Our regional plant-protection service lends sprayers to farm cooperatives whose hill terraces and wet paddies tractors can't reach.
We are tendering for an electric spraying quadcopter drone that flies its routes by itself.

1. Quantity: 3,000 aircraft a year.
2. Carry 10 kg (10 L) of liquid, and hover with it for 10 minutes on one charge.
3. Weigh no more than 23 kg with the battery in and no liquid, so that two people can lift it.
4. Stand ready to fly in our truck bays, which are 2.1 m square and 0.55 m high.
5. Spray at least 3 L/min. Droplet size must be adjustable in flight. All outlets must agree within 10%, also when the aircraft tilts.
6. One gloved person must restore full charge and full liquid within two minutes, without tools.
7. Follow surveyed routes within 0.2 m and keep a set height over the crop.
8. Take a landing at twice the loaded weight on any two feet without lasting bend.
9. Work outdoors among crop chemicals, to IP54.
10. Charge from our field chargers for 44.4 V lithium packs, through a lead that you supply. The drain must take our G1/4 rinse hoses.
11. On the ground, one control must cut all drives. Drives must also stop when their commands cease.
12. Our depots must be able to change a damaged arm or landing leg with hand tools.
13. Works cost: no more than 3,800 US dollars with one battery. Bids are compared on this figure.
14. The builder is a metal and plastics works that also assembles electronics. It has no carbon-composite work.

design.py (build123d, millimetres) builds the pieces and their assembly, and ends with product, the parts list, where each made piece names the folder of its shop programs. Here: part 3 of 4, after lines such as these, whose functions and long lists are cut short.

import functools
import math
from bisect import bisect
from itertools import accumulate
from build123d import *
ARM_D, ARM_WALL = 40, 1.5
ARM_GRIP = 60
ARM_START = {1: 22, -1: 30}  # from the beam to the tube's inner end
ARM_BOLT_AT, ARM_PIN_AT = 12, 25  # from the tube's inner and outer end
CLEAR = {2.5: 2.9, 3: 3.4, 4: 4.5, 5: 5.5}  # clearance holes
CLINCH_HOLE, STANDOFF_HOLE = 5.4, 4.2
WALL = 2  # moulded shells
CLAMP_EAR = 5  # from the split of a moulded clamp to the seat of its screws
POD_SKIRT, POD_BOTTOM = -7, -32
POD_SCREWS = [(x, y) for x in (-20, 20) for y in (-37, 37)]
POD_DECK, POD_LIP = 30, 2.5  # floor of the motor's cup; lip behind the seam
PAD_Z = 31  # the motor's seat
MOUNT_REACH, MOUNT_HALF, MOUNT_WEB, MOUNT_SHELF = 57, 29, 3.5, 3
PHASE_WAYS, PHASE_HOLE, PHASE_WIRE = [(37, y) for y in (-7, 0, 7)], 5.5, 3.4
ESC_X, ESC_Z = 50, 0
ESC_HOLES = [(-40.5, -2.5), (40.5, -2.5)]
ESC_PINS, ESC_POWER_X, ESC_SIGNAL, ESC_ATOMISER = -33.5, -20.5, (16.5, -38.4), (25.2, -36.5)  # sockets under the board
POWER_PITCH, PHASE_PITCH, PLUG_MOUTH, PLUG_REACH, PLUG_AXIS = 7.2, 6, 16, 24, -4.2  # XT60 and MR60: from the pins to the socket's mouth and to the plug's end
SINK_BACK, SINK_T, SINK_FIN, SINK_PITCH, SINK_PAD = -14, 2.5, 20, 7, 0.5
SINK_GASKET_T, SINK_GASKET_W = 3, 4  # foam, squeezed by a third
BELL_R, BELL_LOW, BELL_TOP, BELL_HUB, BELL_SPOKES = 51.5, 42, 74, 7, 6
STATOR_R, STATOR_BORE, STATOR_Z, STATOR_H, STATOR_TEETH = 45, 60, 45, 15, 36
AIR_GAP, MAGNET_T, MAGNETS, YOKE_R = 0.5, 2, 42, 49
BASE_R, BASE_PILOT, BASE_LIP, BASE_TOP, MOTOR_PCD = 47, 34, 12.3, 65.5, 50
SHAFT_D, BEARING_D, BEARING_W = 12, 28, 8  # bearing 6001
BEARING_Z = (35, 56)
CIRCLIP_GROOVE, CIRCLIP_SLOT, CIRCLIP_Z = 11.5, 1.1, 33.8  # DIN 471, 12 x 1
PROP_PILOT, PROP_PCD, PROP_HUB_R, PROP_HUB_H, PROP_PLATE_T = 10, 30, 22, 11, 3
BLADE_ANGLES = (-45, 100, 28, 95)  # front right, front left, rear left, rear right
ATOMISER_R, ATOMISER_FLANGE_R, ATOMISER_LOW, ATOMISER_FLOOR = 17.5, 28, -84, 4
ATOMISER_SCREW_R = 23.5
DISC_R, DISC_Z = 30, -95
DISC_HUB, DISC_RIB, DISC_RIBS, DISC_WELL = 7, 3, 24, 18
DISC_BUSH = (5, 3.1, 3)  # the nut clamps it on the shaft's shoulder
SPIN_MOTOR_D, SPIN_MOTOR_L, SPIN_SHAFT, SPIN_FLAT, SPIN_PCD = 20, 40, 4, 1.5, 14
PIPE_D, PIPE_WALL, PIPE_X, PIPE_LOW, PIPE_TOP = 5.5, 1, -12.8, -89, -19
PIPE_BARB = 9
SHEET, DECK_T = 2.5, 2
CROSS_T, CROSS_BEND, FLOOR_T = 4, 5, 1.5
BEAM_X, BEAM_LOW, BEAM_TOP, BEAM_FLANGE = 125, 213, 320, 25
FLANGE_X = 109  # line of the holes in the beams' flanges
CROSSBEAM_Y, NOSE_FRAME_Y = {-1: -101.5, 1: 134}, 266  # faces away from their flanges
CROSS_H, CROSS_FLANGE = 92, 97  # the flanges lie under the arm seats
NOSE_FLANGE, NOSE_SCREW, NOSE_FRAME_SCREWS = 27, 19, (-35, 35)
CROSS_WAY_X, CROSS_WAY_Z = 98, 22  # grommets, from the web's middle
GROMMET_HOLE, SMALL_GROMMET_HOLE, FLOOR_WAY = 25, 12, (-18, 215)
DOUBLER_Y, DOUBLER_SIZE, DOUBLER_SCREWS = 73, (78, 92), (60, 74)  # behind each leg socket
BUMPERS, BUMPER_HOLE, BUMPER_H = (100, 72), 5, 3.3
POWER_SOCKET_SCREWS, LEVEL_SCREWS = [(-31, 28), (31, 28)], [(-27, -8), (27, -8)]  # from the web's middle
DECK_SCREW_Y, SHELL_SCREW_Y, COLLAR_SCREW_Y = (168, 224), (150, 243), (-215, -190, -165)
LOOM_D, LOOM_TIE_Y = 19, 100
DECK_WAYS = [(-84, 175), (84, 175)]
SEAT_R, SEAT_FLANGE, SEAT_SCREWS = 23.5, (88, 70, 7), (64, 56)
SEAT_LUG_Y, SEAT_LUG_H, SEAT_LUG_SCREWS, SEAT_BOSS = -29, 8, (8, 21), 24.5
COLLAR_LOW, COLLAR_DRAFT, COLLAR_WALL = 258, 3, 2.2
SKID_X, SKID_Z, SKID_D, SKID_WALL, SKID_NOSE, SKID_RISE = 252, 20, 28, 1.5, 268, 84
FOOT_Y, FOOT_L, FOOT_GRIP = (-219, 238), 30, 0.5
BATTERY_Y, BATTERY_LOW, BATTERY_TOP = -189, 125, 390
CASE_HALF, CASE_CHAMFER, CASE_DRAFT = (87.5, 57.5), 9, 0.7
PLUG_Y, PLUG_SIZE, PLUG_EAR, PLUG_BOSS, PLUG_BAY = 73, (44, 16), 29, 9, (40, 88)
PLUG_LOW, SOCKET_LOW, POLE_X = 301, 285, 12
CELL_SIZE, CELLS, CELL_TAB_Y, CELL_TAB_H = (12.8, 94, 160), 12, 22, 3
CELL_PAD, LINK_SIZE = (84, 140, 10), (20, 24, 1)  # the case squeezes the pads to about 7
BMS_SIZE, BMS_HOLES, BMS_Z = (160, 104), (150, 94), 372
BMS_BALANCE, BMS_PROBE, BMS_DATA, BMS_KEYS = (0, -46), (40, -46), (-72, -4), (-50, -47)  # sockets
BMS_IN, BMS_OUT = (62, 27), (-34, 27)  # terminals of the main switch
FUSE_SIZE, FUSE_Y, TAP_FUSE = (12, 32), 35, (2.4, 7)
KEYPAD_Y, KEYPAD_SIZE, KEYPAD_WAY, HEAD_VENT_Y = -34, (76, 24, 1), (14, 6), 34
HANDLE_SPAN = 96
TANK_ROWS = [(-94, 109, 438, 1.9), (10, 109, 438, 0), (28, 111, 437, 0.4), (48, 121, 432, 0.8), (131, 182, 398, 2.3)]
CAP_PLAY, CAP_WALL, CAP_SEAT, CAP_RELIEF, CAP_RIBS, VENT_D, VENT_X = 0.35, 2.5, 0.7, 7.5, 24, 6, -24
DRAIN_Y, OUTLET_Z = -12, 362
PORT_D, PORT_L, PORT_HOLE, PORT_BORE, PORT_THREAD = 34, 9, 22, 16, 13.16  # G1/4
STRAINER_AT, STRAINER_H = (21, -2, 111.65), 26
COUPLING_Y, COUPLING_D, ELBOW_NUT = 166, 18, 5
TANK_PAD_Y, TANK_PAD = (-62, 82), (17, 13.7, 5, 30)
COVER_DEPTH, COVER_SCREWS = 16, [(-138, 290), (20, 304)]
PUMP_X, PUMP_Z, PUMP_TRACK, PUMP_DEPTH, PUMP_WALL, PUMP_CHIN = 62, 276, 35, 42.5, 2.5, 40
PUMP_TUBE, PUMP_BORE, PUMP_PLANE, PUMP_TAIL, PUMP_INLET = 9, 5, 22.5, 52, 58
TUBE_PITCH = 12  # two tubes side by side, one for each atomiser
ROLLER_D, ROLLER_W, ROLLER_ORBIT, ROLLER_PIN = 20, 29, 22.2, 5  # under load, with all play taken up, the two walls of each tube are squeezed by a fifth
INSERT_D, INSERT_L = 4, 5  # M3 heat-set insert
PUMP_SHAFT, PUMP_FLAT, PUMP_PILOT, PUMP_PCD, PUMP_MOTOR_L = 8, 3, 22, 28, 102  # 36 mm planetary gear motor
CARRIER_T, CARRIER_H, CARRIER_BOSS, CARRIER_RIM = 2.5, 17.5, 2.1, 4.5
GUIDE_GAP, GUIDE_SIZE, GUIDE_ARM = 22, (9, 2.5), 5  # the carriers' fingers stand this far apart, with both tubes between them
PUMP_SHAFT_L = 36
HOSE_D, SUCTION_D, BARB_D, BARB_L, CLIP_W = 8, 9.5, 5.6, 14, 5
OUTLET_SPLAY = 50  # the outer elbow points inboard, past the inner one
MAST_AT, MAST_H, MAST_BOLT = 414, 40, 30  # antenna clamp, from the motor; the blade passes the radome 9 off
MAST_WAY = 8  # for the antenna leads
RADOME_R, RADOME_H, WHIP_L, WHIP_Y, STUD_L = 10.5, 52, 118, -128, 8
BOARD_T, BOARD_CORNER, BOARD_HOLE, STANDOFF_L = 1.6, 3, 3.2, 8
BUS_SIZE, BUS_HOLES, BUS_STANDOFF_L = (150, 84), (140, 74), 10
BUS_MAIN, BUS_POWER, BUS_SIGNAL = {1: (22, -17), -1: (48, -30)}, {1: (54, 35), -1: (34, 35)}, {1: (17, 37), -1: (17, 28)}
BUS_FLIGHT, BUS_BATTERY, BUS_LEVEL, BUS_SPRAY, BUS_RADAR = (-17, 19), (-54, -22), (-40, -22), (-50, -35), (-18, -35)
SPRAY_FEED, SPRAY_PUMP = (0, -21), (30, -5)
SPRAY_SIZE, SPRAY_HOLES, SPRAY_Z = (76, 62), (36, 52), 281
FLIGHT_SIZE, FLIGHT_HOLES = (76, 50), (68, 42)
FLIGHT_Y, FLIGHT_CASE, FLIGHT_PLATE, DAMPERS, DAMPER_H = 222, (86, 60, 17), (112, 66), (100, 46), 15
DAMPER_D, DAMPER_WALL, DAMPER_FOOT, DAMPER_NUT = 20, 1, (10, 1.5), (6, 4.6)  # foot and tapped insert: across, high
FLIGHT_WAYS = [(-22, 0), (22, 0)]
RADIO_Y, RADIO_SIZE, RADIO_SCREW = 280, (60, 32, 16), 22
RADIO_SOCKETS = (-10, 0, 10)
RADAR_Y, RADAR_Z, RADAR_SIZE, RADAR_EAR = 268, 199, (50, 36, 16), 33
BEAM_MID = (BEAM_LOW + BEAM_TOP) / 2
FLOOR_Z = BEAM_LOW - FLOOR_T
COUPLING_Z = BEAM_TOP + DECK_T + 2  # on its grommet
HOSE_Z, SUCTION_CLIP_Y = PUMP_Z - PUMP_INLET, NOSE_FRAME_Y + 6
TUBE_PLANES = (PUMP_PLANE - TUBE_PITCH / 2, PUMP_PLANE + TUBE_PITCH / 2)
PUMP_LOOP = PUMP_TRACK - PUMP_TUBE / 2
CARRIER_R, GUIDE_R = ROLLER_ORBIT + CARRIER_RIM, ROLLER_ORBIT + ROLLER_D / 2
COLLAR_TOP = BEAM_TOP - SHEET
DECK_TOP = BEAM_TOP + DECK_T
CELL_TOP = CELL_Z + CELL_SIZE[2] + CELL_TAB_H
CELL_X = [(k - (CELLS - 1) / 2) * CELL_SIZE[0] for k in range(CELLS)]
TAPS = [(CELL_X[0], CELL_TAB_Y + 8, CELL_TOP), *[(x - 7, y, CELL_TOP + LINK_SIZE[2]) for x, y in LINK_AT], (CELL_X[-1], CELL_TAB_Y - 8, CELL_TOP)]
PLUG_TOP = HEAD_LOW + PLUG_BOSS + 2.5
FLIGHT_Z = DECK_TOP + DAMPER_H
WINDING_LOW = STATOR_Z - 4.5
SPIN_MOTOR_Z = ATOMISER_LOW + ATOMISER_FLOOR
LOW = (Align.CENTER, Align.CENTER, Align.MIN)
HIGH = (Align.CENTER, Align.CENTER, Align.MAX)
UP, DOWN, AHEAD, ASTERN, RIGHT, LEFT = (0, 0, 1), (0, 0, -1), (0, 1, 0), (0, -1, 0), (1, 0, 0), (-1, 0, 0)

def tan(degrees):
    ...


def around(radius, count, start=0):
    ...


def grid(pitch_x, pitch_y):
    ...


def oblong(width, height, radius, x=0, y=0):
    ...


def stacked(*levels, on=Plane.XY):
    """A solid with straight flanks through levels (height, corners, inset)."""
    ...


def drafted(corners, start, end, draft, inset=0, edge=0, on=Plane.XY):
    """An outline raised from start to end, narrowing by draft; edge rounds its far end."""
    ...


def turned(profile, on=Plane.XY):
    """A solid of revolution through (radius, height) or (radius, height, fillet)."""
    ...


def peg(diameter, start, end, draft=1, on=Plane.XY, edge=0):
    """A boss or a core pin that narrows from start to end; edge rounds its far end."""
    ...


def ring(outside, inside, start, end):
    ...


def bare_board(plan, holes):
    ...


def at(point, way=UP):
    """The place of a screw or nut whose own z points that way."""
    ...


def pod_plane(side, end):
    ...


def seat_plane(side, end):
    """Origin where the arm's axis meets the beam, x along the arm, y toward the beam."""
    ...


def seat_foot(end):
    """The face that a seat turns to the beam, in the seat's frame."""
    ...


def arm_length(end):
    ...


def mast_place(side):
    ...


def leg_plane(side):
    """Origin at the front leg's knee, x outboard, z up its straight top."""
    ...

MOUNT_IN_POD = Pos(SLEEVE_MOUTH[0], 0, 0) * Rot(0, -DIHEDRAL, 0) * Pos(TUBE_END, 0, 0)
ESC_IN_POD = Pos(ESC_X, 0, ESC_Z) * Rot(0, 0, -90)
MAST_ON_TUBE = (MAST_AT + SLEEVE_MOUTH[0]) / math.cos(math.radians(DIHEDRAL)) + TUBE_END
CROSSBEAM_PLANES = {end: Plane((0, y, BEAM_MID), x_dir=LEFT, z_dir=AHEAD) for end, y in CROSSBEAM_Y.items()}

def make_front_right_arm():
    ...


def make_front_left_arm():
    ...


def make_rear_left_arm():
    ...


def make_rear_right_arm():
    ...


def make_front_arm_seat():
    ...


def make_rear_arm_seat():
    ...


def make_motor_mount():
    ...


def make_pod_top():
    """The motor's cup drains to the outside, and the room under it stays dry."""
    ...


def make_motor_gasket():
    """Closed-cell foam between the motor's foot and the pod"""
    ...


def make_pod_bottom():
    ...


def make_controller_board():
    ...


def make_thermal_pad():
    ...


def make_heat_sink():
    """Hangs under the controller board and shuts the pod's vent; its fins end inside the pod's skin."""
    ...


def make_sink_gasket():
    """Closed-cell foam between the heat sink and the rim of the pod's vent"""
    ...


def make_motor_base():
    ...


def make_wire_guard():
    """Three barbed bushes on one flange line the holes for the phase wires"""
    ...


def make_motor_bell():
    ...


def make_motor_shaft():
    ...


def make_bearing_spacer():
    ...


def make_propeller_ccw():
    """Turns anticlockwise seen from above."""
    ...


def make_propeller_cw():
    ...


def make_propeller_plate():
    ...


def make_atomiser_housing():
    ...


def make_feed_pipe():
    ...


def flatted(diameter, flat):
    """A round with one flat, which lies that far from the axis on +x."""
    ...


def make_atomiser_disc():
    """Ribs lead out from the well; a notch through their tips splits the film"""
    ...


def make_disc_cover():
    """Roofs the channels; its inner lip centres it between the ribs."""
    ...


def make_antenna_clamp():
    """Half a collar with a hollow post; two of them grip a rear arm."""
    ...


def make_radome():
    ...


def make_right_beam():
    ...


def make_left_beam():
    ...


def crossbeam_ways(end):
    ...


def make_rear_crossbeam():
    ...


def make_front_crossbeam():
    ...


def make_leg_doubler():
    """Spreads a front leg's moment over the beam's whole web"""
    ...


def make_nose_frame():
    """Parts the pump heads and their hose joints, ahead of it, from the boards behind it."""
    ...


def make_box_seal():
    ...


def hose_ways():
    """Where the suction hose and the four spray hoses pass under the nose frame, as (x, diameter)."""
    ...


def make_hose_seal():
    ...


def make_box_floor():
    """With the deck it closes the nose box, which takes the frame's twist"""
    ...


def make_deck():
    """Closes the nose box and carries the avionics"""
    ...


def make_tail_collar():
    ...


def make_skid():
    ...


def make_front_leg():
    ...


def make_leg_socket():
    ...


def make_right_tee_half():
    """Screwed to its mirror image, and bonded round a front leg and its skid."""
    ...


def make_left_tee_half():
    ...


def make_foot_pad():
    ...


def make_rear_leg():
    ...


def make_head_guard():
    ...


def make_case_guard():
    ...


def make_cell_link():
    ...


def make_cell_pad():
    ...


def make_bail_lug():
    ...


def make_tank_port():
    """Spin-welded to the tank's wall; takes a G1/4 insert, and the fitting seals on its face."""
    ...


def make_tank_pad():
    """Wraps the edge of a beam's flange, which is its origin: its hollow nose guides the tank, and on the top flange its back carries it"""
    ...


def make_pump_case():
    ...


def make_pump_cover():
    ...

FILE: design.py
def make_roller_carrier():
    """Two of these, welded hub to hub, shut the three roller pins in; they slide on the shaft, and float between case and cover."""
    with BuildPart() as carrier:
        Cylinder(CARRIER_R, CARRIER_T, align=LOW)
        with PolarLocations(GUIDE_R - GUIDE_SIZE[0] / 2, 3, 60):  # a finger ahead of each roller keeps the tubes off its coned ends
            add(drafted(oblong(GUIDE_SIZE[0] + 1, GUIDE_ARM, 2), CARRIER_T, 0, 1))
            add(drafted(oblong(*GUIDE_SIZE, 1.2), CARRIER_T, CARRIER_H - GUIDE_GAP / 2, 1, edge=1))
        add(peg(PUMP_SHAFT + 6, CARRIER_T, CARRIER_H))
        add(peg(PUMP_SHAFT + 6, 0, -CARRIER_BOSS, 3))
        bore = flatted(PUMP_SHAFT + 0.04, PUMP_FLAT + 0.02)
        extrude(bore, -CARRIER_BOSS, mode=Mode.SUBTRACT)
        extrude(bore, CARRIER_H, taper=-0.5, mode=Mode.SUBTRACT)
        with PolarLocations(ROLLER_ORBIT, 3):
            add(peg(ROLLER_PIN + 3, 0, -1.3, 5))
            Cylinder(ROLLER_PIN / 2 + 0.01, CARRIER_T, align=LOW, mode=Mode.SUBTRACT)
    return carrier.part


def make_pump_roller():
    """Its coned ends lead a tube in as the rotor is turned."""
    half, bore, rim = ROLLER_W / 2, ROLLER_PIN / 2 + 0.1, ROLLER_D / 2
    upper = [(rim - 0.11, half - 2.5), (rim - 1.1, half), (rim - 2, half), (rim - 2.2, 1), (bore + 2.2, 1), (bore + 2, half), (bore + 0.13, half)]
    with BuildPart() as roller:
        with BuildSketch(Plane.XZ):
            Polygon((rim, 0), *upper, (bore, 0), *[(r, -z) for r, z in upper[::-1]], align=None)
        revolve(axis=Axis.Z)
    return roller.part


def flight_case_body(wall=0):
    return drafted(oblong(*FLIGHT_CASE[:2], 6), 0, FLIGHT_CASE[2] - wall, 3, wall, 3 - wall)


def make_flight_case():
    with BuildPart() as case:
        add(flight_case_body())
        add(drafted(oblong(*FLIGHT_PLATE, 6), 0, WALL + 0.5, 4))
        with GridLocations(0, 8, 1, 7):
            add(drafted(oblong(FLIGHT_CASE[0] - 12, 2.4, 1), FLIGHT_CASE[2] - 1, FLIGHT_CASE[2] + 5, 4))  # fins
        with Locations(*FLIGHT_WAYS):
            add(drafted(oblong(21, 24, 2), FLIGHT_CASE[2] + 6, FLIGHT_CASE[2], 5), mode=Mode.SUBTRACT)
            Hole(SMALL_GROMMET_HOLE / 2)
        add(flight_case_body(WALL), mode=Mode.SUBTRACT)
        with GridLocations(*DAMPERS, 2, 2):
            Hole(CLEAR[4] / 2 + 0.25)
    return case.part


def make_flight_plate():
    with BuildPart() as plate:
        with BuildSketch():
            RectangleRounded(*FLIGHT_PLATE, 6)
            with GridLocations(*DAMPERS, 2, 2):
                Circle(CLEAR[4] / 2, mode=Mode.SUBTRACT)
            with GridLocations(*FLIGHT_HOLES, 2, 2):
                Circle(STANDOFF_HOLE / 2, mode=Mode.SUBTRACT)
        extrude(amount=DECK_T)
    return plate.part


def make_bus_board():
    return bare_board(oblong(*BUS_SIZE, BOARD_CORNER), grid(*BUS_HOLES))


def make_spray_board():
    return bare_board(oblong(*SPRAY_SIZE, BOARD_CORNER), grid(*SPRAY_HOLES))


def make_flight_board():
    return bare_board(oblong(*FLIGHT_SIZE, BOARD_CORNER), grid(*FLIGHT_HOLES))


def make_battery_board():
    return bare_board(oblong(*BMS_SIZE, BOARD_CORNER), grid(*BMS_HOLES))


# Bought parts, to their catalogue sizes

HEADS = {"ISO4762": {2.5: (4.5, 2.5, 2), 3: (5.5, 3, 2.5), 4: (7, 4, 3), 5: (8.5, 5, 4)}, "ISO7380": {3: (5.7, 1.65, 2), 4: (7.6, 2.2, 2.5), 5: (9.5, 2.75, 3)}}


@functools.cache
def make_screw(standard, size, length):
    head, high, key = HEADS[standard][size]
    crown = [(head / 2, high, size / 10)] if standard == "ISO4762" else [(head / 2, 0.6 * high, 0.8 * high), (0.7 * key, high)]
    with BuildPart() as screw:
        add(turned([(0, -length), (0.38 * size, -length), (size / 2, 0.12 * size - length), (size / 2, 0), (head / 2, 0), *crown, (0, high)]))
        with BuildSketch(Plane.XY.offset(high)):
            RegularPolygon(key / 2, 6, major_radius=False)
        extrude(amount=-0.55 * high, mode=Mode.SUBTRACT)
    return screw.part


@functools.cache
def make_tapping_screw(length):
    with BuildPart() as screw:
        add(turned([(0, -length), (0.3, -length), (1.45, 2.3 - length), (1.45, 0), (2.75, 0), (2.75, 2.4, 1.1), (0, 2.4)]))
        with Locations((0, 0, 2.4)), PolarLocations(0, 2, angular_range=180):
            Box(3, 0.7, 2.6, mode=Mode.SUBTRACT)
    return screw.part


@functools.cache
def make_nut(size, flats, high, collar=0):
    with BuildPart() as nut:
        with BuildSketch():
            RegularPolygon(flats / 2, 6, major_radius=False)
        extrude(amount=high)
        Cylinder(0.47 * flats, high + collar, align=LOW)
        Hole(size / 2)
    return nut.part


def make_clinch_nut():
    with BuildPart() as nut:
        Cylinder(3.95, 2, align=LOW)
        Cylinder(CLINCH_HOLE / 2, 0.9, align=HIGH)
        Hole(2)
    return nut.part


def make_insert():
    with BuildPart() as insert:
        Cylinder(INSERT_D / 2, INSERT_L, align=HIGH)
        Hole(1.5)
    return insert.part

@functools.cache
def make_sleeve(outside, inside, length):
    """Bearing rings, spring pins, clinch standoffs, port inserts, disc bushes and the lip seal, as fitted and without slit, knurl or lip"""
    with BuildPart() as part:
        Cylinder(outside / 2, length, align=LOW)
        Hole(inside / 2)
    return part.part


@functools.cache
def make_grommet(hole, panel):
    """The panel's face lies on z = 0, and the panel below it. The small ones have a skin too, pierced for the lead"""
    bore, lip = {GROMMET_HOLE: (9.5, 15.5), SMALL_GROMMET_HOLE: (4, 8), MAST_WAY: (2.5, 5.5)}[hole]
    flange = [(hole / 2, 0), (lip, 0, 0.8), (lip, 2, 0.8), (bore, 2, 0.4)]
    back = [(hole / 2, 0), (hole / 2 + 0.8, 0), (hole / 2 - 0.5, 3), (bore, 3)] if panel == CROSS_T else flange  # the push-in kind for thick panels
    with BuildPart() as grommet:
        add(turned([(r, -panel - z, *edge) for r, z, *edge in back[::-1]] + flange))
        if hole == SMALL_GROMMET_HOLE:
            add(ring(2 * bore + 2, 4, 1.2, 2))  # a pierced skin grips the one lead
    return grommet.part


def make_bumper():
    """Pushes into a crossbeam, whose face is z = 0."""
    stem = BUMPER_HOLE / 2
    with BuildPart() as bumper:
        add(turned([(0, -CROSS_T - 2), (stem - 0.6, -CROSS_T - 2), (stem + 0.6, -CROSS_T), (stem, -CROSS_T), (stem, 0), (8, 0), (8, 0.8), (3, BUMPER_H, 3), (0, BUMPER_H)]))
    return bumper.part


@functools.cache
def make_hose_clip(hose):
    """Drawn shut, its ear on +x."""
    with BuildPart() as clip:
        Cylinder(hose / 2 + 0.4, CLIP_W)
        with Locations((hose / 2 + 1, 0)):
            Box(3, 4, CLIP_W)
        Hole(hose / 2)
    return clip.part


def make_loom_tie():
    """Drawn shut, its tail cut off."""
    with BuildPart() as tie:
        Cylinder(LOOM_D / 2 + 1, 2.5)
        with Locations((LOOM_D / 2 + 1.8, 0)):
            Box(3.6, 5, 4.7)
        Hole(LOOM_D / 2)
    return tie.part


@functools.cache
def make_dowel(diameter, length):
    with BuildPart() as pin:
        Cylinder(diameter / 2, length, align=LOW)
        chamfer(pin.edges().filter_by(GeomType.CIRCLE), diameter / 10)
    return pin.part


def make_circlip():
    inner = CIRCLIP_GROOVE / 2
    with BuildPart() as clip:
        with BuildSketch():
            with Locations((0, 0.4)):
                Circle(inner + 1.4)
            with Locations((-3.35, -6), (3.35, -6)):
                Rectangle(3.4, 6)
            Circle(inner + 3.3, mode=Mode.INTERSECT)
            Circle(inner, mode=Mode.SUBTRACT)
            Rectangle(3.3, 12, align=(Align.CENTER, Align.MAX), mode=Mode.SUBTRACT)
            with Locations((-3.35, -6.5), (3.35, -6.5)):
                Circle(0.85, mode=Mode.SUBTRACT)
        extrude(amount=1)
    return clip.part


def make_stator():
    """Laminated teeth of the frameless outrunner"""
    with BuildPart() as stator:
        with BuildSketch(Plane.XY.offset(STATOR_Z)):
            Circle(STATOR_BORE / 2 + 3)
            with PolarLocations(STATOR_R - 7, STATOR_TEETH):
                Rectangle(13, 2.6)
            with PolarLocations(STATOR_R, STATOR_TEETH):
                Rectangle(2.4, 6)
            Circle(STATOR_R, mode=Mode.INTERSECT)
            Circle(STATOR_BORE / 2, mode=Mode.SUBTRACT)
        extrude(amount=STATOR_H)
    return stator.part


def make_winding():
    """A coil on each tooth, and the ring of their connections"""
    with BuildPart() as coil:
        with BuildSketch(Plane.YZ.offset(STATOR_BORE / 2 + 3.5)), Locations((0, STATOR_Z + STATOR_H / 2)):
            RectangleRounded(5.4, STATOR_H + 6, 2.4)
            Rectangle(2.6, STATOR_H, mode=Mode.SUBTRACT)
        extrude(amount=10)
    with BuildPart() as winding:
        add(ring(2 * PHASE_WAYS[0][0] + 5, 2 * PHASE_WAYS[0][0] - 4, WINDING_LOW, STATOR_Z - 2))
        with PolarLocations(0, STATOR_TEETH):
            add(coil.part)
    return winding.part


def make_magnet_ring():
    inner = STATOR_R + AIR_GAP
    with BuildPart() as rotor:
        with BuildSketch(Plane.XY.offset(STATOR_Z - 1)):
            Circle(YOKE_R)
            Circle(inner, mode=Mode.SUBTRACT)
            with PolarLocations(inner, MAGNETS):
                Rectangle(2 * MAGNET_T, 1.2, mode=Mode.SUBTRACT)
        extrude(amount=STATOR_H + 2)
    return rotor.part


def eared_box(size, ear, ear_z, ear_t):
    """A sealed module standing on z = 0, with a screw ear at each end."""
    with BuildPart() as module:
        add(drafted(oblong(*size[:2], 3), 0, size[2], 0))
        with BuildSketch(Plane.XY.offset(ear_z)):
            SlotCenterToCenter(2 * ear, 8)
        extrude(amount=ear_t)
        with GridLocations(2 * ear, 0, 2, 1):
            Hole(CLEAR[3] / 2)
    return module.part


def make_atomiser_motor():
    with BuildPart() as motor:
        add(turned([(0, 0), (SPIN_MOTOR_D / 2, 0), (SPIN_MOTOR_D / 2, SPIN_MOTOR_L, 1), (0, SPIN_MOTOR_L)]))
        Hole(SPIN_SHAFT / 2 + 0.03, SPIN_MOTOR_L - 2)
        with PolarLocations(SPIN_PCD / 2, 2, 90):
            Hole(1.25, 5)
    return motor.part


def make_atomiser_shaft():
    seat = DISC_Z - SPIN_MOTOR_Z
    shoulder = seat + DISC_BUSH[2]
    with BuildPart() as shaft:
        add(turned([(0, seat - 5), (1.5, seat - 5), (1.5, shoulder), (SPIN_SHAFT / 2, shoulder), (SPIN_SHAFT / 2, SPIN_MOTOR_L - 2.1), (0, SPIN_MOTOR_L - 2.1)]))
        with Locations((SPIN_FLAT + 1, 0, shoulder)):
            Box(2, SPIN_SHAFT, DISC_HUB - DISC_BUSH[2] + 0.5, align=LOW, mode=Mode.SUBTRACT)
    return shaft.part


def make_pump_motor():
    """Gearbox, motor and Hall encoder."""
    with BuildPart() as motor:
        add(turned([(0, -PUMP_MOTOR_L), (16, -PUMP_MOTOR_L, 1), (16, -90), (17.8, -90, 1), (17.8, -33), (18, -33), (18, 0), (PUMP_PILOT / 2, 0), (PUMP_PILOT / 2, 2), (0, 2)]))
        Hole(PUMP_SHAFT / 2 + 0.03, 14)
        with PolarLocations(PUMP_PCD / 2, 4, 45):
            Hole(1.5, 7)
    return motor.part


def make_pump_shaft():
    with BuildPart() as shaft:
        add(turned([(0, -13.9), (PUMP_SHAFT / 2, -13.9), (PUMP_SHAFT / 2, PUMP_SHAFT_L - 0.5), (PUMP_SHAFT / 2 - 0.5, PUMP_SHAFT_L), (0, PUMP_SHAFT_L)]))
        with Locations((PUMP_FLAT + 1, 0, PUMP_SHAFT_L)):
            Box(2, PUMP_SHAFT, PUMP_SHAFT_L - 5, align=HIGH, mode=Mode.SUBTRACT)
    return shaft.part


def make_pump_tube():
    """Its outlet end hangs straight; its inlet end curves inboard to the manifold. Drawn round where the rollers pinch it shut"""
    curl = 14
    with BuildPart() as tube:
        with BuildLine() as path:
            Line((PUMP_LOOP, -PUMP_TAIL), (PUMP_LOOP, 0))
            CenterArc((0, 0), PUMP_LOOP, 0, 180)
            FilletPolyline((-PUMP_LOOP, 0), (-PUMP_LOOP, -PUMP_INLET), (6 - PUMP_X, -PUMP_INLET), radius=curl)
        with BuildSketch(Plane((PUMP_LOOP, -PUMP_TAIL, 0), z_dir=AHEAD)):
            Circle(PUMP_TUBE / 2)
            Circle(PUMP_BORE / 2, mode=Mode.SUBTRACT)
        sweep(path=path.wire())
    return tube.part


def fitting(*legs):
    """A hose fitting from legs (start, way, length, diameter), bored through."""
    with BuildPart() as part:
        for start, way, length, diameter in legs:
            add(peg(diameter, 0, length, 0, Plane(start, z_dir=way)))
        for start, way, length, diameter in legs[1:]:
            add(peg(diameter - 1.6, -1, length, 0, Plane(start, z_dir=way)), mode=Mode.SUBTRACT)
    return part.part


def make_inlet_manifold():
    barbs = [((0, y, 0), way, BARB_L + 2, BARB_D) for y in (-TUBE_PITCH / 2, TUBE_PITCH / 2) for way in (RIGHT, LEFT)]
    return fitting(((0, -TUBE_PITCH, 0), AHEAD, 2 * TUBE_PITCH, 11), ((0, TUBE_PITCH - 4, 0), ASTERN, 2 * TUBE_PITCH + 8, 7.4), *barbs)


def make_outlet_fitting():
    return fitting(((0, 0, -4), UP, 10, HOSE_D), ((0, 0, -1.5), UP, BARB_L + 2, BARB_D + 0.2), ((0, 0, 0), ASTERN, BARB_L, BARB_D))


def make_coupling_insert():
    """Valved elbow on the tank, set plumb and then locked by its nut; origin where its two legs meet."""
    reach = COUPLING_Y - TANK_ROWS[-1][0]
    stud = reach - PORT_L - ELBOW_NUT - 2
    with BuildPart() as insert:
        add(turned([(0, -10), (10, -10, 2), (10, stud), (PORT_THREAD / 2, stud), (PORT_THREAD / 2, reach), (4, reach), (4, reach + 14), (0, reach + 14)], Plane.XZ))
        add(turned([(0, -33), (5, -33), (6, -31), (6, 0), (0, 0)]))
        add([peg(6.4, -4, reach + 14, 0, Plane.XZ), peg(6, 0, -33, 0)], mode=Mode.SUBTRACT)
    return insert.part


def make_coupling_body():
    with BuildPart() as coupling:
        add(turned([(3, -34), (4, -34), (4, -18), (COUPLING_D / 2, -14), (COUPLING_D / 2, 0), (12, 0), (12, 20, 1), (9, 20), (6.1, 16), (6.1, 3), (3, 3)]))
    return coupling.part


def make_drain_plug():
    with BuildPart() as plug:
        add(drafted(oblong(24, 24, 9), 0, 4, 0, edge=1.5))
        Cylinder(PORT_THREAD / 2, PORT_L, align=HIGH)
    return plug.part


def make_strainer():
    with BuildPart() as strainer:
        add(turned([(0, 0), (12, 0), (12, 14, 3), (4, 14), (4, STRAINER_H), (3, STRAINER_H), (3, 12), (10, 12), (10, 2), (0, 2)]))
        with Locations((0, 0, 6)), PolarLocations(11, 12):
            Box(4, 1, 7, mode=Mode.SUBTRACT)
    return strainer.part


def make_vent(wall):
    """Opens toward its umbrella, on +z: into the tank, and out of the battery"""
    with BuildPart() as vent:
        add(turned([(1, -wall - 2), (VENT_D / 2 - 0.4, -wall - 2), (VENT_D / 2 + 0.5, -wall), (VENT_D / 2, -wall), (VENT_D / 2, 0), (7, 0), (7, 3, 2), (1, 3)]))
    return vent.part


def make_cell():
    with BuildPart() as cell:
        add(drafted(oblong(*CELL_SIZE[:2], 3), 0, CELL_SIZE[2], 0))
        with Locations((0, CELL_TAB_Y, CELL_SIZE[2]), (0, -CELL_TAB_Y, CELL_SIZE[2])):
            Box(8, LINK_SIZE[1], CELL_TAB_H, align=LOW)  # folded tabs
    return cell.part


def make_fuse():
    """Leads from the last cell's plus tab, outside every sense tap."""
    with BuildPart() as fuse:
        Box(*FUSE_SIZE, LINK_SIZE[2], align=LOW)
        Box(FUSE_SIZE[0], 12, 7, align=LOW)
    return fuse.part


def make_tap_fuse():
    with BuildPart() as fuse:
        Cylinder(TAP_FUSE[0] / 2, TAP_FUSE[1], align=LOW)
    return fuse.part


def make_keypad():
    with BuildPart() as keypad:
        add(drafted(oblong(*KEYPAD_SIZE[:2], 4), 0, KEYPAD_SIZE[2], 0))
        with Locations((24, 0)):
            Cylinder(7, KEYPAD_SIZE[2] + 0.6, align=LOW)
        with Locations((-12, 0)), GridLocations(10, 0, 4, 1):
            Cylinder(1.5, KEYPAD_SIZE[2] + 0.3, align=LOW)
    return keypad.part


def make_thermistor():
    with BuildPart() as bead:
        Box(4, 8, 2, align=LOW)
    return bead.part


def make_battery_plug():
    with BuildPart() as plug:
        add(eared_box((*PLUG_SIZE, PLUG_TOP - PLUG_LOW), PLUG_EAR, PLUG_TOP - PLUG_LOW - 2.5, 2.5))
        with GridLocations(2 * POLE_X, 0, 2, 1):
            Hole(3.52, 12)
    return plug.part


def make_power_socket():
    """Origin under the plug, level with its face. Its contacts float, and its shroud has more play than the battery's bay."""
    back, (ear, lift) = CROSSBEAM_Y[-1] - BATTERY_Y - PLUG_Y, POWER_SOCKET_SCREWS[1]
    with BuildPart() as socket:
        add(drafted(oblong(2 * ear + 12, back + 13, 2, 0, back / 2 - 6.5), SOCKET_LOW - PLUG_LOW, 13, 0))
        add(stacked(*[(z, oblong(*PLUG_SIZE, 3), inset) for z, inset in ((-1, -1), (11, -1), (13, -2.6))]), mode=Mode.SUBTRACT)
        with GridLocations(2 * POLE_X, 0, 2, 1):
            add(turned([(0, -1), (3.5, -1), (3.5, 10, 2), (0, 10)]))
        with Locations(*[at((x, back, BEAM_MID + lift - PLUG_LOW), AHEAD) for x in (-ear, ear)]):
            Hole(2, 9)
    return socket.part


def make_level_sensor():
    """Senses the half-full mark through the tank's wall, and the pumps' turns count the rest; its pad looks through the crossbeam."""
    with BuildPart() as sensor:
        add(drafted(oblong(2 * LEVEL_SCREWS[1][0] + 10, 30, 4), 0, 9, 0, edge=1))
        add(drafted(oblong(30, 28, 4), 0, -CROSS_T - 2.5, 0))
        with GridLocations(2 * LEVEL_SCREWS[1][0], 0, 2, 1):
            Hole(2)
    return sensor.part


def make_handle():
    half = HANDLE_SPAN / 2
    with BuildPart() as handle:
        with BuildLine() as path:
            FilletPolyline((-half, 0, 0), (-half, 0, 26), (half, 0, 26), (half, 0, 0), radius=12)
        with BuildSketch(), Locations((-half, 0)):
            Circle(4.5)
        sweep(path=path.wire())
        with GridLocations(HANDLE_SPAN, 0, 2, 1):
            Hole(2, 10)
    return handle.part


def make_damper():
    """A hollow silicone ball with a tapped insert in each end"""
    (foot, low), (nut, deep) = DAMPER_FOOT, DAMPER_NUT

    def ball(wall):
        half = [(0, low + wall), (foot / 2, low + wall), (DAMPER_D / 2 - wall, low + 0.5 + wall, 4.4 - wall)]
        return turned(half + [(r, DAMPER_H - z, *edge) for r, z, *edge in half[::-1]])

    with BuildPart() as damper:
        Cylinder(foot / 2, DAMPER_H, align=LOW)
        add(ball(0))
        add(ball(DAMPER_WALL), mode=Mode.SUBTRACT)
        with Locations((0, 0, 0), (0, 0, DAMPER_H - deep)):
            Cylinder(nut / 2, deep, align=LOW)
        Hole(2)
    return damper.part


def make_radio():
    with BuildPart() as radio:
        add(drafted(oblong(*RADIO_SIZE[:2], 3), 0, RADIO_SIZE[2], 0, edge=1))
        with Locations(*[at((0, y, RADIO_SIZE[2] / 2 + 2), RIGHT) for y in RADIO_SOCKETS]):
            Cylinder(2, RADIO_SIZE[0] + 10)  # MMCX sockets
        with GridLocations(2 * RADIO_SCREW, 0, 2, 1):
            Hole(2, 7)
    return radio.part


def make_radar():
    return eared_box(RADAR_SIZE, RADAR_EAR, RADAR_SIZE[2] - 3, 3)


def make_rtk_antenna():
    with BuildPart() as antenna:
        add(turned([(0, -STUD_L), (3, -STUD_L), (3, 0), (7.5, 0), (7.5, RADOME_H - 4, 1), (0, RADOME_H - 4)]))
    return antenna.part


def make_whip():
    with BuildPart() as whip:
        add(turned([(0, -STUD_L), (3, -STUD_L), (3, 0), (6, 0), (5.5, 14), (3.5, 20), (2.6, WHIP_L, 2), (0, WHIP_L)]))
    return whip.part


@functools.cache
def make_tube_plug(tube):
    rib = tube / 2 - SKID_WALL + 0.25
    ribs = [spot for z in (-12, -8, -4) for spot in ((rib - 1.2, z), (rib, z + 1), (rib, z + 2.5), (rib - 1.2, z + 2.5))]
    with BuildPart() as plug:
        add(turned([(rib - 3, -12), *ribs, (rib - 1.2, 0), (tube / 2, 0), (tube / 2, 5, 4), (0, 5), (0, 2), (rib - 3, 2)]))
    return plug.part


# Harness and hoses


def line(diameter, finish, *corners, on="frame"):
    """A cable or hose through its corners, each rounded to a little over three diameters. It ends where its plug or barb begins"""
    points = [Vector(c) for c in corners]
    ways = [(b - a).normalized() for a, b in zip(points, points[1:])]
    marks = [(points[0], ways[0])]
    for point, before, after in zip(points[1:], ways, ways[1:]):
        reach = max(3.3 * diameter * tan(before.get_angle(after) / 2), 2)
        marks += [(point - before * reach, before), (point + after * reach, after)]
    marks.append((points[-1], ways[-1]))
    return {"d": diameter, "finish": finish, "through": [[on, [round(v, 2) for v in p], [round(v, 4) for v in way]] for p, way in marks]}


def on_bus(x, z, height):
    """A point over the bus board; x and z are the aircraft's, from the board's middle."""
    return Vector(x, CROSSBEAM_Y[1] + BUS_STANDOFF_L + BOARD_T + height, BEAM_MID + z)


def on_spray(x, z, height):
    return Vector(x, NOSE_FRAME_Y - STANDOFF_L - BOARD_T - height, SPRAY_Z + z)


def in_arm(side, end, back, lane):
    """A point in the tube, so far from its outer end; lane is (across, up) from its axis."""
    return (pod_plane(side, end).location * MOUNT_IN_POD * Pos(-back, side * lane[0], lane[1])).position


def in_duct(side, y, level, lane=(0, 0)):
    """A point in the channel between tank and side beam, in line with the upper (1) or lower (-1) grommets."""
    return Vector(side * (CROSS_WAY_X + lane[0]), y, BEAM_MID + level * CROSS_WAY_Z + lane[1])


def outlet_place(side, end):
    """The elbow on a pump's inner tube feeds the front atomiser of its side, that on the outer tube the rear one."""
    return Pos(side * (PUMP_X + PUMP_LOOP), NOSE_FRAME_Y + TUBE_PLANES[end < 0], HOSE_Z) * Rot(0, 0, -side * OUTLET_SPLAY * (end < 0))


def arm_lines(side, end):
    pod, root = pod_plane(side, end).from_local_coords, arm_length(end) + ARM_START[end]
    (power_x, power_z), pole, tail, lines = BUS_POWER[end], POWER_PITCH / 2, ESC_PINS - PLUG_REACH, []

    def on_controller(x, y, z):
        return pod((ESC_IN_POD * Pos(x, y, z)).position)

    for finish, (x, y, z), across, socket, height, duct in (
            ("red rubber", (ESC_POWER_X + pole, tail, PLUG_AXIS), 3, (side * power_x - pole, power_z), 24, (2, 0.5)),
            ("black rubber", (ESC_POWER_X - pole, tail, PLUG_AXIS), 8, (side * power_x + pole, power_z), 24, (3, -4)),
            ("grey rubber", (ESC_SIGNAL[0], ESC_SIGNAL[1] - 5, -2.2), -7, (side * BUS_SIGNAL[end][0], BUS_SIGNAL[end][1]), 9, (-2, -5))):
        lane, turn = (side * across, -7), on_bus(*socket, 40 if height > 10 else 46)
        if end > 0:
            riser = in_arm(side, end, root + 30, lane)
            inner = [riser, (riser.X, riser.Y, turn.Z)]
        else:
            inner = [in_arm(side, end, root + 36, lane), *[in_duct(side, y, 1, duct) for y in (70, LOOM_TIE_Y, 146)], in_duct(side, turn.Y, 1, (duct[0], 16))]
        lines.append(line(4, finish, on_controller(x, y, z), on_controller(x, y - 5.5, z), in_arm(side, end, -4, lane), *inner, turn, on_bus(*socket, height)))
    for k, way in zip((1, 0, -1), PHASE_WAYS):
        x, back, high = k * PHASE_PITCH, tail - 11.5, PLUG_AXIS + 22.7
        lines.append(line(PHASE_WIRE, "black rubber", on_controller(x, ESC_PINS - PLUG_MOUTH, PLUG_AXIS), on_controller(x, back, PLUG_AXIS), on_controller(x, back, high),
                          pod((*way, ESC_Z + high)), pod((*way, WINDING_LOW))))
    lines.append(line(3, "black rubber", pod((-2, -3, SPIN_MOTOR_Z + SPIN_MOTOR_L)), pod((-2, -3, -22)), on_controller(*ESC_ATOMISER, -19), on_controller(*ESC_ATOMISER, -8)))
    lane, outlet, x = (5, 7), outlet_place(side, end), side * hose_ways()[-1 if end > 0 else -2][0]
    barb = (outlet * Pos(0, -HOSE_D / 2)).position
    if end > 0:
        drop = in_arm(side, end, root + 34, lane)
        inner = [drop, (drop.X, drop.Y, HOSE_Z), (x, NOSE_FRAME_Y - 25, HOSE_Z)]
    else:
        inner = [in_arm(side, end, root + 36, lane), *[in_duct(side, y, -1, (4.5, 0)) for y in (70, LOOM_TIE_Y, 154)], (x, 200, HOSE_Z),
                 (x, barb.Y - abs(barb.X - x) / tan(OUTLET_SPLAY), HOSE_Z)]
    lines.append(line(HOSE_D, "clear", pod((PIPE_X, 0, PIPE_TOP - PIPE_BARB)), pod((PIPE_X, 0, 10)), in_arm(side, end, ARM_GRIP, lane), *inner, barb))
    return lines


def aerial_line(side, socket, duct, *corners):
    """From an antenna, forward along the duct, up through the deck and into the radio; its MMCX plug, 4 across, passes every grommet."""
    x, y = side * (DECK_WAYS[1][0] + 3 * socket - 1), DECK_WAYS[1][1] + 4
    end = Vector(side * (RADIO_SIZE[0] / 2 + 5), RADIO_Y + RADIO_SOCKETS[socket], DECK_TOP + RADIO_SIZE[2] / 2 + 2)
    bend = in_duct(side, 152, 1, duct)
    return line(2.4, "black plastic", *corners, bend, (x, y, bend.Z), (x, y, end.Z + 3), (x - side * 14, end.Y, end.Z), end)


def body_lines():
    lines, plug_y, back = [], BATTERY_Y + PLUG_Y - 4, BATTERY_Y + CASE_HALF[1] + 4.5
    for pole, finish in ((1, "red rubber"), (-1, "black rubber")):  # side by side in the right duct, so that their fields cancel at the compass
        lane, (x, z) = (-3.5, 4 * pole), BUS_MAIN[pole]
        lug, drop = on_bus(x + 10, z, 19), in_duct(1, back, -1, lane)
        lines.append(line(7.5, finish, (pole * POLE_X, plug_y, SOCKET_LOW), (pole * POLE_X, plug_y, drop.Z), drop, in_duct(1, lug.Y, -1, lane), lug))
    for side in (1, -1):
        for socket, way, lane, duct in ((0, 1, (-4, 11), (-3, 5)), (1, -1, (-5, 3), (-4, 1))):
            root = arm_length(-1) + ARM_START[-1]
            lines.append(aerial_line(side, socket, duct, (mast_place(side) * Pos(0, 0, way * (MAST_H - STUD_L))).position, (mast_place(side) * Pos(0, 0, lane[1])).position,
                                     in_arm(side, -1, root + 36, lane), in_duct(side, 70, 1, duct)))
    lines.append(aerial_line(1, 2, (1, 7), (FLANGE_X, WHIP_Y, BEAM_TOP - STUD_L), (FLANGE_X, WHIP_Y, in_duct(1, 0, -1).Z), in_duct(1, -110, -1, (6, 0)),
                             in_duct(1, -90, -1, (6, 0)), in_duct(1, -60, 1, (1, 7))))
    sensor = (-20, CROSSBEAM_Y[-1] - 9, BEAM_MID + LEVEL_SCREWS[1][1] - 11)
    for start, duct, plug in (([(-26, plug_y, SOCKET_LOW), (-26, plug_y, COLLAR_LOW - 7)], (-4, 3), BUS_BATTERY), ([sensor, (sensor[0], back + 2, sensor[2])], (-4, -1), BUS_LEVEL)):
        turn = on_bus(*plug, 20)
        lines.append(line(3, "grey rubber", *start, in_duct(-1, start[-1][1], -1, duct), in_duct(-1, turn.Y, -1, duct), turn, on_bus(*plug, 8)))
    board, (x, y) = FLIGHT_Z + STANDOFF_L + BOARD_T + 4, FLIGHT_WAYS[1]
    way, turn = Vector(DECK_WAYS[0]) - Vector(0, 3), on_bus(*BUS_FLIGHT, 30)
    lines.append(line(4, "grey rubber", (-x, FLIGHT_Y, board), (-x, FLIGHT_Y, 376), (way.X, way.Y, 376), (way.X, way.Y, 298), (-46, turn.Y, 297), turn, on_bus(*BUS_FLIGHT, 8)))
    lines.append(line(4, "grey rubber", (x, FLIGHT_Y, board), (x, FLIGHT_Y, 374), (x, RADIO_Y - 10, 368), (x, RADIO_Y - 10, DECK_TOP + RADIO_SIZE[2])))
    lines.append(line(4, "grey rubber", on_bus(*BUS_SPRAY, 8), on_bus(*BUS_SPRAY, 30), on_spray(*SPRAY_FEED, 26), on_spray(*SPRAY_FEED, 8)))
    for side in (1, -1):
        plug, y = on_spray(side * SPRAY_PUMP[0], SPRAY_PUMP[1], 8), NOSE_FRAME_Y - SHEET - PUMP_MOTOR_L + 10
        lines.append(line(4, "black rubber", (side * (PUMP_X - 16), y, PUMP_Z), (plug.X, y, PUMP_Z), plug))
    (x, y), z = FLOOR_WAY, RADAR_Z - 2
    lines.append(line(3, "grey rubber", on_bus(*BUS_RADAR, 8), (x, y, BEAM_MID + BUS_RADAR[1]), (x, y, z), (x, RADAR_Y - RADAR_SIZE[1] / 2, z)))
    lines.append(line(SUCTION_D, "clear", (0, COUPLING_Y, COUPLING_Z - 20), *[(0, y, HOSE_Z) for y in (COUPLING_Y, SUCTION_CLIP_Y, SUCTION_CLIP_Y + 4.5)]))
    x, y, z = STRAINER_AT
    lines.append(line(SUCTION_D, "clear", (0, TANK_ROWS[-1][0] - 14, OUTLET_Z), (0, 70, OUTLET_Z), (x, y, z + 80), (x, y, z + STRAINER_H), on="tank"))
    return lines


def battery_lines():
    def lead(diameter, finish, *corners):
        return line(diameter, finish, *[(x, BATTERY_Y + y, z) for x, y, z in corners], on="battery")

    board, lug, fuse_end = BMS_Z - BOARD_T - 7, PLUG_TOP + 25, (CELL_X[-1], FUSE_Y + FUSE_SIZE[1] / 2 - 5)
    lines = [
        lead(7.5, "red rubber", (*fuse_end, CELL_TOP + LINK_SIZE[2]), (*fuse_end, CELL_TOP + 14), (*BMS_IN, lug - 14), (*BMS_IN, lug)),
        lead(7.5, "red rubber", (BMS_OUT[0] + 8, BMS_OUT[1] + 8, lug), (POLE_X, PLUG_Y, lug), (POLE_X, PLUG_Y, PLUG_TOP)),
        lead(7.5, "black rubber", (CELL_X[0], CELL_TAB_Y - 6, CELL_TOP), (CELL_X[0], CELL_TAB_Y - 6, lug), (-POLE_X, PLUG_Y, lug), (-POLE_X, PLUG_Y, PLUG_TOP)),
        lead(1.6, "black plastic", (CELL_X[8], 0, CELL_TOP - 1), (CELL_X[8], 0, CELL_TOP + 20), (*BMS_PROBE, board - 20), (*BMS_PROBE, board)),
        lead(2.4, "grey rubber", (0, PLUG_Y, PLUG_TOP), (0, PLUG_Y, PLUG_TOP + 10), (0, 20, PLUG_TOP + 10), (*BMS_DATA, PLUG_TOP + 10), (*BMS_DATA, board)),
        lead(0.8, "grey plastic", (-20, KEYPAD_Y, BATTERY_TOP), (-20, KEYPAD_Y, BMS_Z + 7), (-20, -55, BMS_Z + 7), (-20, -55, board - 6), (*BMS_KEYS, board - 6), (*BMS_KEYS, board)),
    ]
    for k, (x, y, z) in enumerate(TAPS):  # balance wires, each fused at its cell
        pin = (BMS_BALANCE[0] + 2.5 * (k - CELLS / 2), BMS_BALANCE[1])
        lines.append(lead(1.2, "white plastic", (x, y, z + TAP_FUSE[1]), (x, y, z + 16), (*pin, board - 20), (*pin, board)))
    return lines


def names(piece, count, group=0):
    """The copies of a piece that belong to one of several like groups."""
    return [f"{piece}-{group * count + k + 1}" for k in range(count)]


def put(copies, way, travel):
    return {"put": [copies] if isinstance(copies, str) else copies, "from": [round(v, 6) for v in way], "travel": travel}


def group(name, first, *steps):
    return {"group": name, "steps": [{"put": [first]}, *steps]}


def tapped(size, depth, points, way=UP, male=False):
    pitch = {2.5: 0.45, 3: 0.5, 4: 0.7, 6: 0.75, PORT_THREAD: 1.337, COUPLING_D: 1}[size]
    return [{"male": male, "d": size, "pitch": pitch, "from": list(Vector(p)), "to": list(Vector(p) + Vector(way) * depth)} for p in points]


if __name__ == "__main__":
    SIDES = (1, -1)
    CORNERS = {"front right": (1, 1), "front left": (-1, 1), "rear left": (-1, -1), "rear right": (1, -1)}
    pod_planes = [pod_plane(*corner) for corner in CORNERS.values()]
    seat_planes = [seat_plane(*corner) for corner in CORNERS.values()]
    pods = [plane.location for plane in pod_planes]
    seats = [(plane.location, end) for plane, (_, end) in zip(seat_planes, CORNERS.values())]
    rotors = [Pos(plane.origin) * Rot(0, 0, angle) for plane, angle in zip(pod_planes, BLADE_ANGLES)]
    masts = [mast_place(side) for side in SIDES]
    legs = [leg_plane(side).location for side in SIDES]
    rear_web, front_web = CROSSBEAM_PLANES[-1].location, CROSSBEAM_PLANES[1].location
    nose = Plane((0, NOSE_FRAME_Y, BEAM_MID), x_dir=RIGHT, z_dir=ASTERN).location
    spray = nose * Pos(0, SPRAY_Z - BEAM_MID)
    flight = Pos(0, FLIGHT_Y, FLIGHT_Z)
    pumps = [Plane((side * PUMP_X, NOSE_FRAME_Y, PUMP_Z), x_dir=LEFT, z_dir=AHEAD).location for side in SIDES]
    loops = [pump * Pos(0, 0, z) * Rot(0, turn, 0) for pump, turn in zip(pumps, (180, 0)) for z in TUBE_PLANES]
    outlets = [outlet_place(side, end) for side in SIDES for end in (1, -1)]
    battery, over = Pos(0, BATTERY_Y), Rot(180, 0, 0)
    bus_posts = [front_web * Pos(hole) for hole in grid(*BUS_HOLES)]
    posts = [place * Pos(hole) for place, holes in ((spray, SPRAY_HOLES), (flight, FLIGHT_HOLES)) for hole in grid(*holes)]
    frame_holes = [(side, NOSE_FRAME_Y - NOSE_SCREW, BEAM_MID + z) for side in SIDES for z in NOSE_FRAME_SCREWS]
    doubler_holes = [(side, DOUBLER_Y + y, BEAM_MID + z) for side in SIDES for y, z in grid(*DOUBLER_SCREWS)]

    front_seat, rear_seat, doubler, bumper, box_seal = make_front_arm_seat(), make_rear_arm_seat(), make_leg_doubler(), make_bumper(), make_box_seal()
    motor_gasket, sink_gasket, bail_lug, tap_fuse = make_motor_gasket(), make_sink_gasket(), make_bail_lug(), make_tap_fuse()
    mount, pod_top, pod_bottom = make_motor_mount(), make_pod_top(), make_pod_bottom()
    controller, thermal_pad, heat_sink, wire_guard = make_controller_board(), make_thermal_pad(), make_heat_sink(), make_wire_guard()
    base, bell, shaft, spacer, circlip = make_motor_base(), make_motor_bell(), make_motor_shaft(), make_bearing_spacer(), make_circlip()
    stator, winding, magnets = make_stator(), make_winding(), make_magnet_ring()
    propeller_ccw, propeller_cw, propeller_plate = make_propeller_ccw(), make_propeller_cw(), make_propeller_plate()
    housing, pipe, disc, disc_cover = make_atomiser_housing(), make_feed_pipe(), make_atomiser_disc(), make_disc_cover()
    spin_motor, spin_shaft = make_atomiser_motor(), make_atomiser_shaft()
    clamp, radome, rtk, whip = make_antenna_clamp(), make_radome(), make_rtk_antenna(), make_whip()
    clinch_nut, tank_pad, port, damper = make_clinch_nut(), make_tank_pad(), make_tank_port(), make_damper()
    skid, front_leg, rear_leg, leg_socket = make_skid(), make_front_leg(), make_rear_leg(), make_leg_socket()
    right_tee, left_tee, foot_pad = make_right_tee_half(), make_left_tee_half(), make_foot_pad()
    pump_case, pump_cover, carrier, roller = make_pump_case(), make_pump_cover(), make_roller_carrier(), make_pump_roller()
    pump_motor, pump_shaft, pump_tube, outlet = make_pump_motor(), make_pump_shaft(), make_pump_tube(), make_outlet_fitting()
    cell, link, cell_pad, head_guard, case_guard = make_cell(), make_cell_link(), make_cell_pad(), make_head_guard(), make_case_guard()
    cap, button = functools.partial(make_screw, "ISO4762"), functools.partial(make_screw, "ISO7380")
    tapping, lock_nut, insert, loom_tie = make_tapping_screw(9.5), make_nut(4, 7, 3.2, 1.8), make_insert(), make_loom_tie()
    block_faces = [(turn, (CELL_SIZE[1] if turn % 180 else CELLS * CELL_SIZE[0]) / 2) for turn in (0, 180, 90, 270)]
    quarters = [(1, 1, 0), (-1, 1, 90), (-1, -1, 180), (1, -1, 270)]

    pad_seats = [(y, z, up) for z, up in ((BEAM_TOP, 1), (BEAM_LOW, -1)) for y in TANK_PAD_Y]

    assembly = Compound(children=[
        Location() * make_right_beam(),  # Right beam-1
        Location() * make_left_beam(),  # Left beam-1
        rear_web * make_rear_crossbeam(),  # Rear crossbeam-1
        front_web * make_front_crossbeam(),  # Front crossbeam-1
        nose * make_nose_frame(),  # Nose frame-1
        Pos(0, 0, BEAM_TOP) * make_deck(),  # Deck-1
        Pos(0, 0, FLOOR_Z) * make_box_floor(),  # Box floor-1
        *[web * Pos(0, CROSS_H / 2, -1) * box_seal for web in (front_web, front_web * Rot(0, 0, 180), nose)],  # Box seal
        nose * Pos(0, BEAM_LOW - BEAM_MID, SHEET) * make_hose_seal(),  # Hose seal-1
        *[Plane.YZ.offset(x).location * doubler for x in (BEAM_X - SHEET - CROSS_T, SHEET - BEAM_X)],  # Leg doubler
        *[at((s * (BEAM_X - SHEET - CROSS_T), y, z), (-s, 0, 0)) * clinch_nut for s, y, z in doubler_holes],  # Doubler nut
        *[at((s * BEAM_X, y, z), (s, 0, 0)) * button(4, 10) for s, y, z in doubler_holes],  # Doubler screw
        Location() * make_tail_collar(),  # Tail collar-1
        *[at((s * (BEAM_X - 2 * SHEET), y, z), (-s, 0, 0)) * clinch_nut for s, y, z in frame_holes],  # Frame nut
        *[at((s * BEAM_X, y, z), (s, 0, 0)) * button(4, 8) for s, y, z in frame_holes],  # Frame screw
        *[at((s * FLANGE_X, y, COLLAR_TOP), DOWN) * clinch_nut for s in SIDES for y in DECK_SCREW_Y + SHELL_SCREW_Y],  # Deck nut
        *[at((s * FLANGE_X, y, BEAM_LOW + SHEET)) * clinch_nut for s in SIDES for y in DECK_SCREW_Y + SHELL_SCREW_Y],  # Belly nut
        *[at((s * (BEAM_X - SHEET), y, z), (-s, 0, 0)) * clinch_nut for s in SIDES for y, z in COVER_SCREWS],  # Cover nut
        *[at((s * FLANGE_X, y, DECK_TOP)) * button(4, 8) for s in SIDES for y in DECK_SCREW_Y],  # Deck screw
        *[at((s * FLANGE_X, y, FLOOR_Z), DOWN) * button(4, 8) for s in SIDES for y in DECK_SCREW_Y],  # Floor screw
        *[at((s * FLANGE_X, y, BEAM_TOP)) * button(4, 10) for s in SIDES for y in COLLAR_SCREW_Y],  # Collar screw
        *[web.location * Pos(*way, CROSS_T) * make_grommet(GROMMET_HOLE, CROSS_T) for end, web in CROSSBEAM_PLANES.items() for way in crossbeam_ways(end)],  # Frame grommet
        Pos(*FLOOR_WAY, BEAM_LOW) * make_grommet(SMALL_GROMMET_HOLE, FLOOR_T),  # Floor grommet-1
        *[Pos(*way, DECK_TOP) * make_grommet(GROMMET_HOLE, DECK_T) for way in DECK_WAYS + [(0, COUPLING_Y)]],  # Deck grommet
        *[Plane(in_duct(s, LOOM_TIE_Y, level), x_dir=(s, 0, 0), z_dir=AHEAD).location * loom_tie for s in SIDES for level in (1, -1)],  # Loom tie
        *[place * front_seat for place, _ in seats[:2]],  # Front arm seat
        *[place * rear_seat for place, _ in seats[2:]],  # Rear arm seat
        *[place * seat_foot(end).location * Pos(*hole, -SHEET - CROSS_T) * over * cap(5, 14) for place, end in seats for hole in grid(*SEAT_SCREWS)],  # Seat screw
        *[place * Pos(ARM_START[end] + ARM_GRIP - back, SEAT_LUG_Y, SEAT_LUG_H) * cap(4, 16) for place, end in seats for back in SEAT_LUG_SCREWS],  # Pinch screw
        *[place * Pos(ARM_START[end] + ARM_BOLT_AT, 0, SEAT_BOSS) * cap(4, 55) for place, end in seats],  # Arm bolt
        *[place * Pos(ARM_START[end] + ARM_BOLT_AT, 0, -SEAT_BOSS) * over * lock_nut for place, end in seats],  # Arm nut
        pods[0] * MOUNT_IN_POD * make_front_right_arm(),  # Front right arm-1
        pods[1] * MOUNT_IN_POD * make_front_left_arm(),  # Front left arm-1
        pods[2] * MOUNT_IN_POD * make_rear_left_arm(),  # Rear left arm-1
        pods[3] * MOUNT_IN_POD * make_rear_right_arm(),  # Rear right arm-1
        *[pod * MOUNT_IN_POD * mount for pod in pods],  # Motor mount
        *[pod * MOUNT_IN_POD * at((-ARM_PIN_AT, -22.5, 0), AHEAD) * make_sleeve(4, 2.4, 45) for pod in pods],  # Mount pin
        *[pod * pod_top for pod in pods],  # Pod top
        *[pod * pod_bottom for pod in pods],  # Pod bottom
        *[pod * at((*hole, POD_DECK - 2 * WALL), DOWN) * cap(3, 12) for pod in pods for hole in POD_SCREWS],  # Pod screw
        *[pod * Pos(0, 0, POD_DECK) * motor_gasket for pod in pods],  # Motor gasket
        *[pod * ESC_IN_POD * controller for pod in pods],  # Controller board
        *[pod * ESC_IN_POD * Pos(0, 0, -SINK_PAD) * thermal_pad for pod in pods],  # Thermal pad
        *[pod * ESC_IN_POD * Pos(0, 0, -SINK_PAD) * heat_sink for pod in pods],  # Heat sink
        *[pod * ESC_IN_POD * Pos(0, 0, -SINK_PAD - SINK_T - SINK_GASKET_T) * sink_gasket for pod in pods],  # Sink gasket
        *[pod * ESC_IN_POD * at((*hole, BOARD_T), DOWN) * insert for pod in pods for hole in ESC_HOLES],  # Controller insert
        *[pod * ESC_IN_POD * at((*hole, -SINK_PAD - SINK_T), DOWN) * cap(3, 10) for pod in pods for hole in ESC_HOLES],  # Controller screw
        *[pod * base for pod in pods],  # Motor base
        *[pod * Pos(*PHASE_WAYS[1], PAD_Z) * wire_guard for pod in pods],  # Wire guard
        *[pod * at((*hole, PAD_Z - MOUNT_SHELF), DOWN) * cap(4, 10) for pod in pods for hole in around(MOTOR_PCD / 2, 4, 45)],  # Motor screw
        *[pod * stator for pod in pods],  # Motor stator
        *[pod * winding for pod in pods],  # Motor winding
        *[pod * Pos(0, 0, z) * make_sleeve(BEARING_D, 17.2, BEARING_W) for pod in pods for z in BEARING_Z],  # Bearing outer ring
        *[pod * Pos(0, 0, z) * make_sleeve(17.1, SHAFT_D, BEARING_W) for pod in pods for z in BEARING_Z],  # Bearing inner ring
        *[pod * Pos(0, 0, BEARING_Z[0] + BEARING_W) * spacer for pod in pods],  # Bearing spacer
        *[rotor * bell for rotor in rotors],  # Motor bell
        *[rotor * magnets for rotor in rotors],  # Motor rotor
        *[rotor * shaft for rotor in rotors],  # Motor shaft
        *[rotor * Pos(0, 0, CIRCLIP_Z) * circlip for rotor in rotors],  # Circlip
        *[rotor * Pos(0, 0, BELL_TOP) * propeller_ccw for rotor in rotors[::2]],  # Propeller CCW
        *[rotor * Pos(0, 0, BELL_TOP) * propeller_cw for rotor in rotors[1::2]],  # Propeller CW
        *[rotor * Pos(0, 0, BELL_TOP + PROP_HUB_H) * propeller_plate for rotor in rotors],  # Hub plate
        *[rotor * Pos(*hole, BELL_TOP + PROP_HUB_H + PROP_PLATE_T) * cap(4, 20) for rotor in rotors for hole in around(PROP_PCD / 2, 4, 45)],  # Hub screw
        *[pod * housing for pod in pods],  # Atomiser housing
        *[pod * Pos(*hole, POD_BOTTOM + WALL) * tapping for pod in pods for hole in around(ATOMISER_SCREW_R, 3)],  # Atomiser screw
        *[pod * Pos(PIPE_X, 0, PIPE_LOW) * pipe for pod in pods],  # Feed pipe
        *[pod * Pos(PIPE_X, 0, PIPE_TOP - PIPE_BARB + 3) * make_hose_clip(HOSE_D) for pod in pods],  # Pipe clip
        *[pod * Pos(0, 0, SPIN_MOTOR_Z - 2) * make_sleeve(8, SPIN_SHAFT, 2) for pod in pods],  # Lip seal
        *[pod * Pos(0, 0, SPIN_MOTOR_Z) * spin_motor for pod in pods],  # Atomiser motor
        *[pod * Pos(0, 0, SPIN_MOTOR_Z) * spin_shaft for pod in pods],  # Atomiser shaft
        *[pod * at((*hole, ATOMISER_LOW), DOWN) * cap(2.5, 8) for pod in pods for hole in around(SPIN_PCD / 2, 2, 90)],  # Atomiser motor screw
        *[pod * Pos(0, 0, DISC_Z) * disc for pod in pods],  # Atomiser disc
        *[pod * Pos(0, 0, DISC_Z) * make_sleeve(*DISC_BUSH) for pod in pods],  # Disc bush
        *[pod * Pos(0, 0, DISC_Z + WALL + DISC_RIB) * disc_cover for pod in pods],  # Disc cover
        *[pod * at((0, 0, DISC_Z), DOWN) * make_nut(3, 5.5, 2.4, 1.6) for pod in pods],  # Disc nut
        *[pod * MOUNT_IN_POD * at((-MAST_ON_TUBE, 0, s * (ARM_D / 2 - 0.3)), (0, 0, s)) * make_grommet(MAST_WAY, ARM_WALL) for pod in pods[:1:-1] for s in SIDES],  # Arm grommet
        *[mast * turn * clamp for mast in masts for turn in (Location(), Rot(0, 180, 0))],  # Antenna clamp
        *[mast * Pos(0, s * MAST_BOLT, CLAMP_EAR) * cap(4, 16) for mast in masts for s in SIDES],  # Clamp screw
        *[mast * Pos(0, s * MAST_BOLT, -CLAMP_EAR) * over * lock_nut for mast in masts for s in SIDES],  # Clamp nut
        *[mast * Pos(0, 0, MAST_H) * rtk for mast in masts],  # RTK antenna
        *[mast * Pos(0, 0, MAST_H) * radome for mast in masts],  # Radome
        *[mast * at((0, 0, -MAST_H), DOWN) * whip for mast in masts],  # Whip aerial
        Pos(FLANGE_X, WHIP_Y, BEAM_TOP) * whip,  # Whip aerial-3
        *[mast * at((0, 0, s * (MAST_H - 2.5)), (0, 0, -s)) * make_nut(6, 8, 2.5) for mast in masts for s in SIDES],  # Aerial nut
        at((FLANGE_X, WHIP_Y, COLLAR_TOP - COLLAR_WALL), DOWN) * make_nut(6, 8, 2.5),  # Aerial nut-5
        *[Pos(s * SKID_X, 0) * skid for s in SIDES],  # Skid
        *[at((s * SKID_X, y, SKID_Z), AHEAD) * foot_pad for s in SIDES for y in FOOT_Y],  # Foot pad
        *[at((s * SKID_X, SKID_NOSE, SKID_Z), AHEAD) * make_tube_plug(SKID_D) for s in SIDES],  # Skid plug
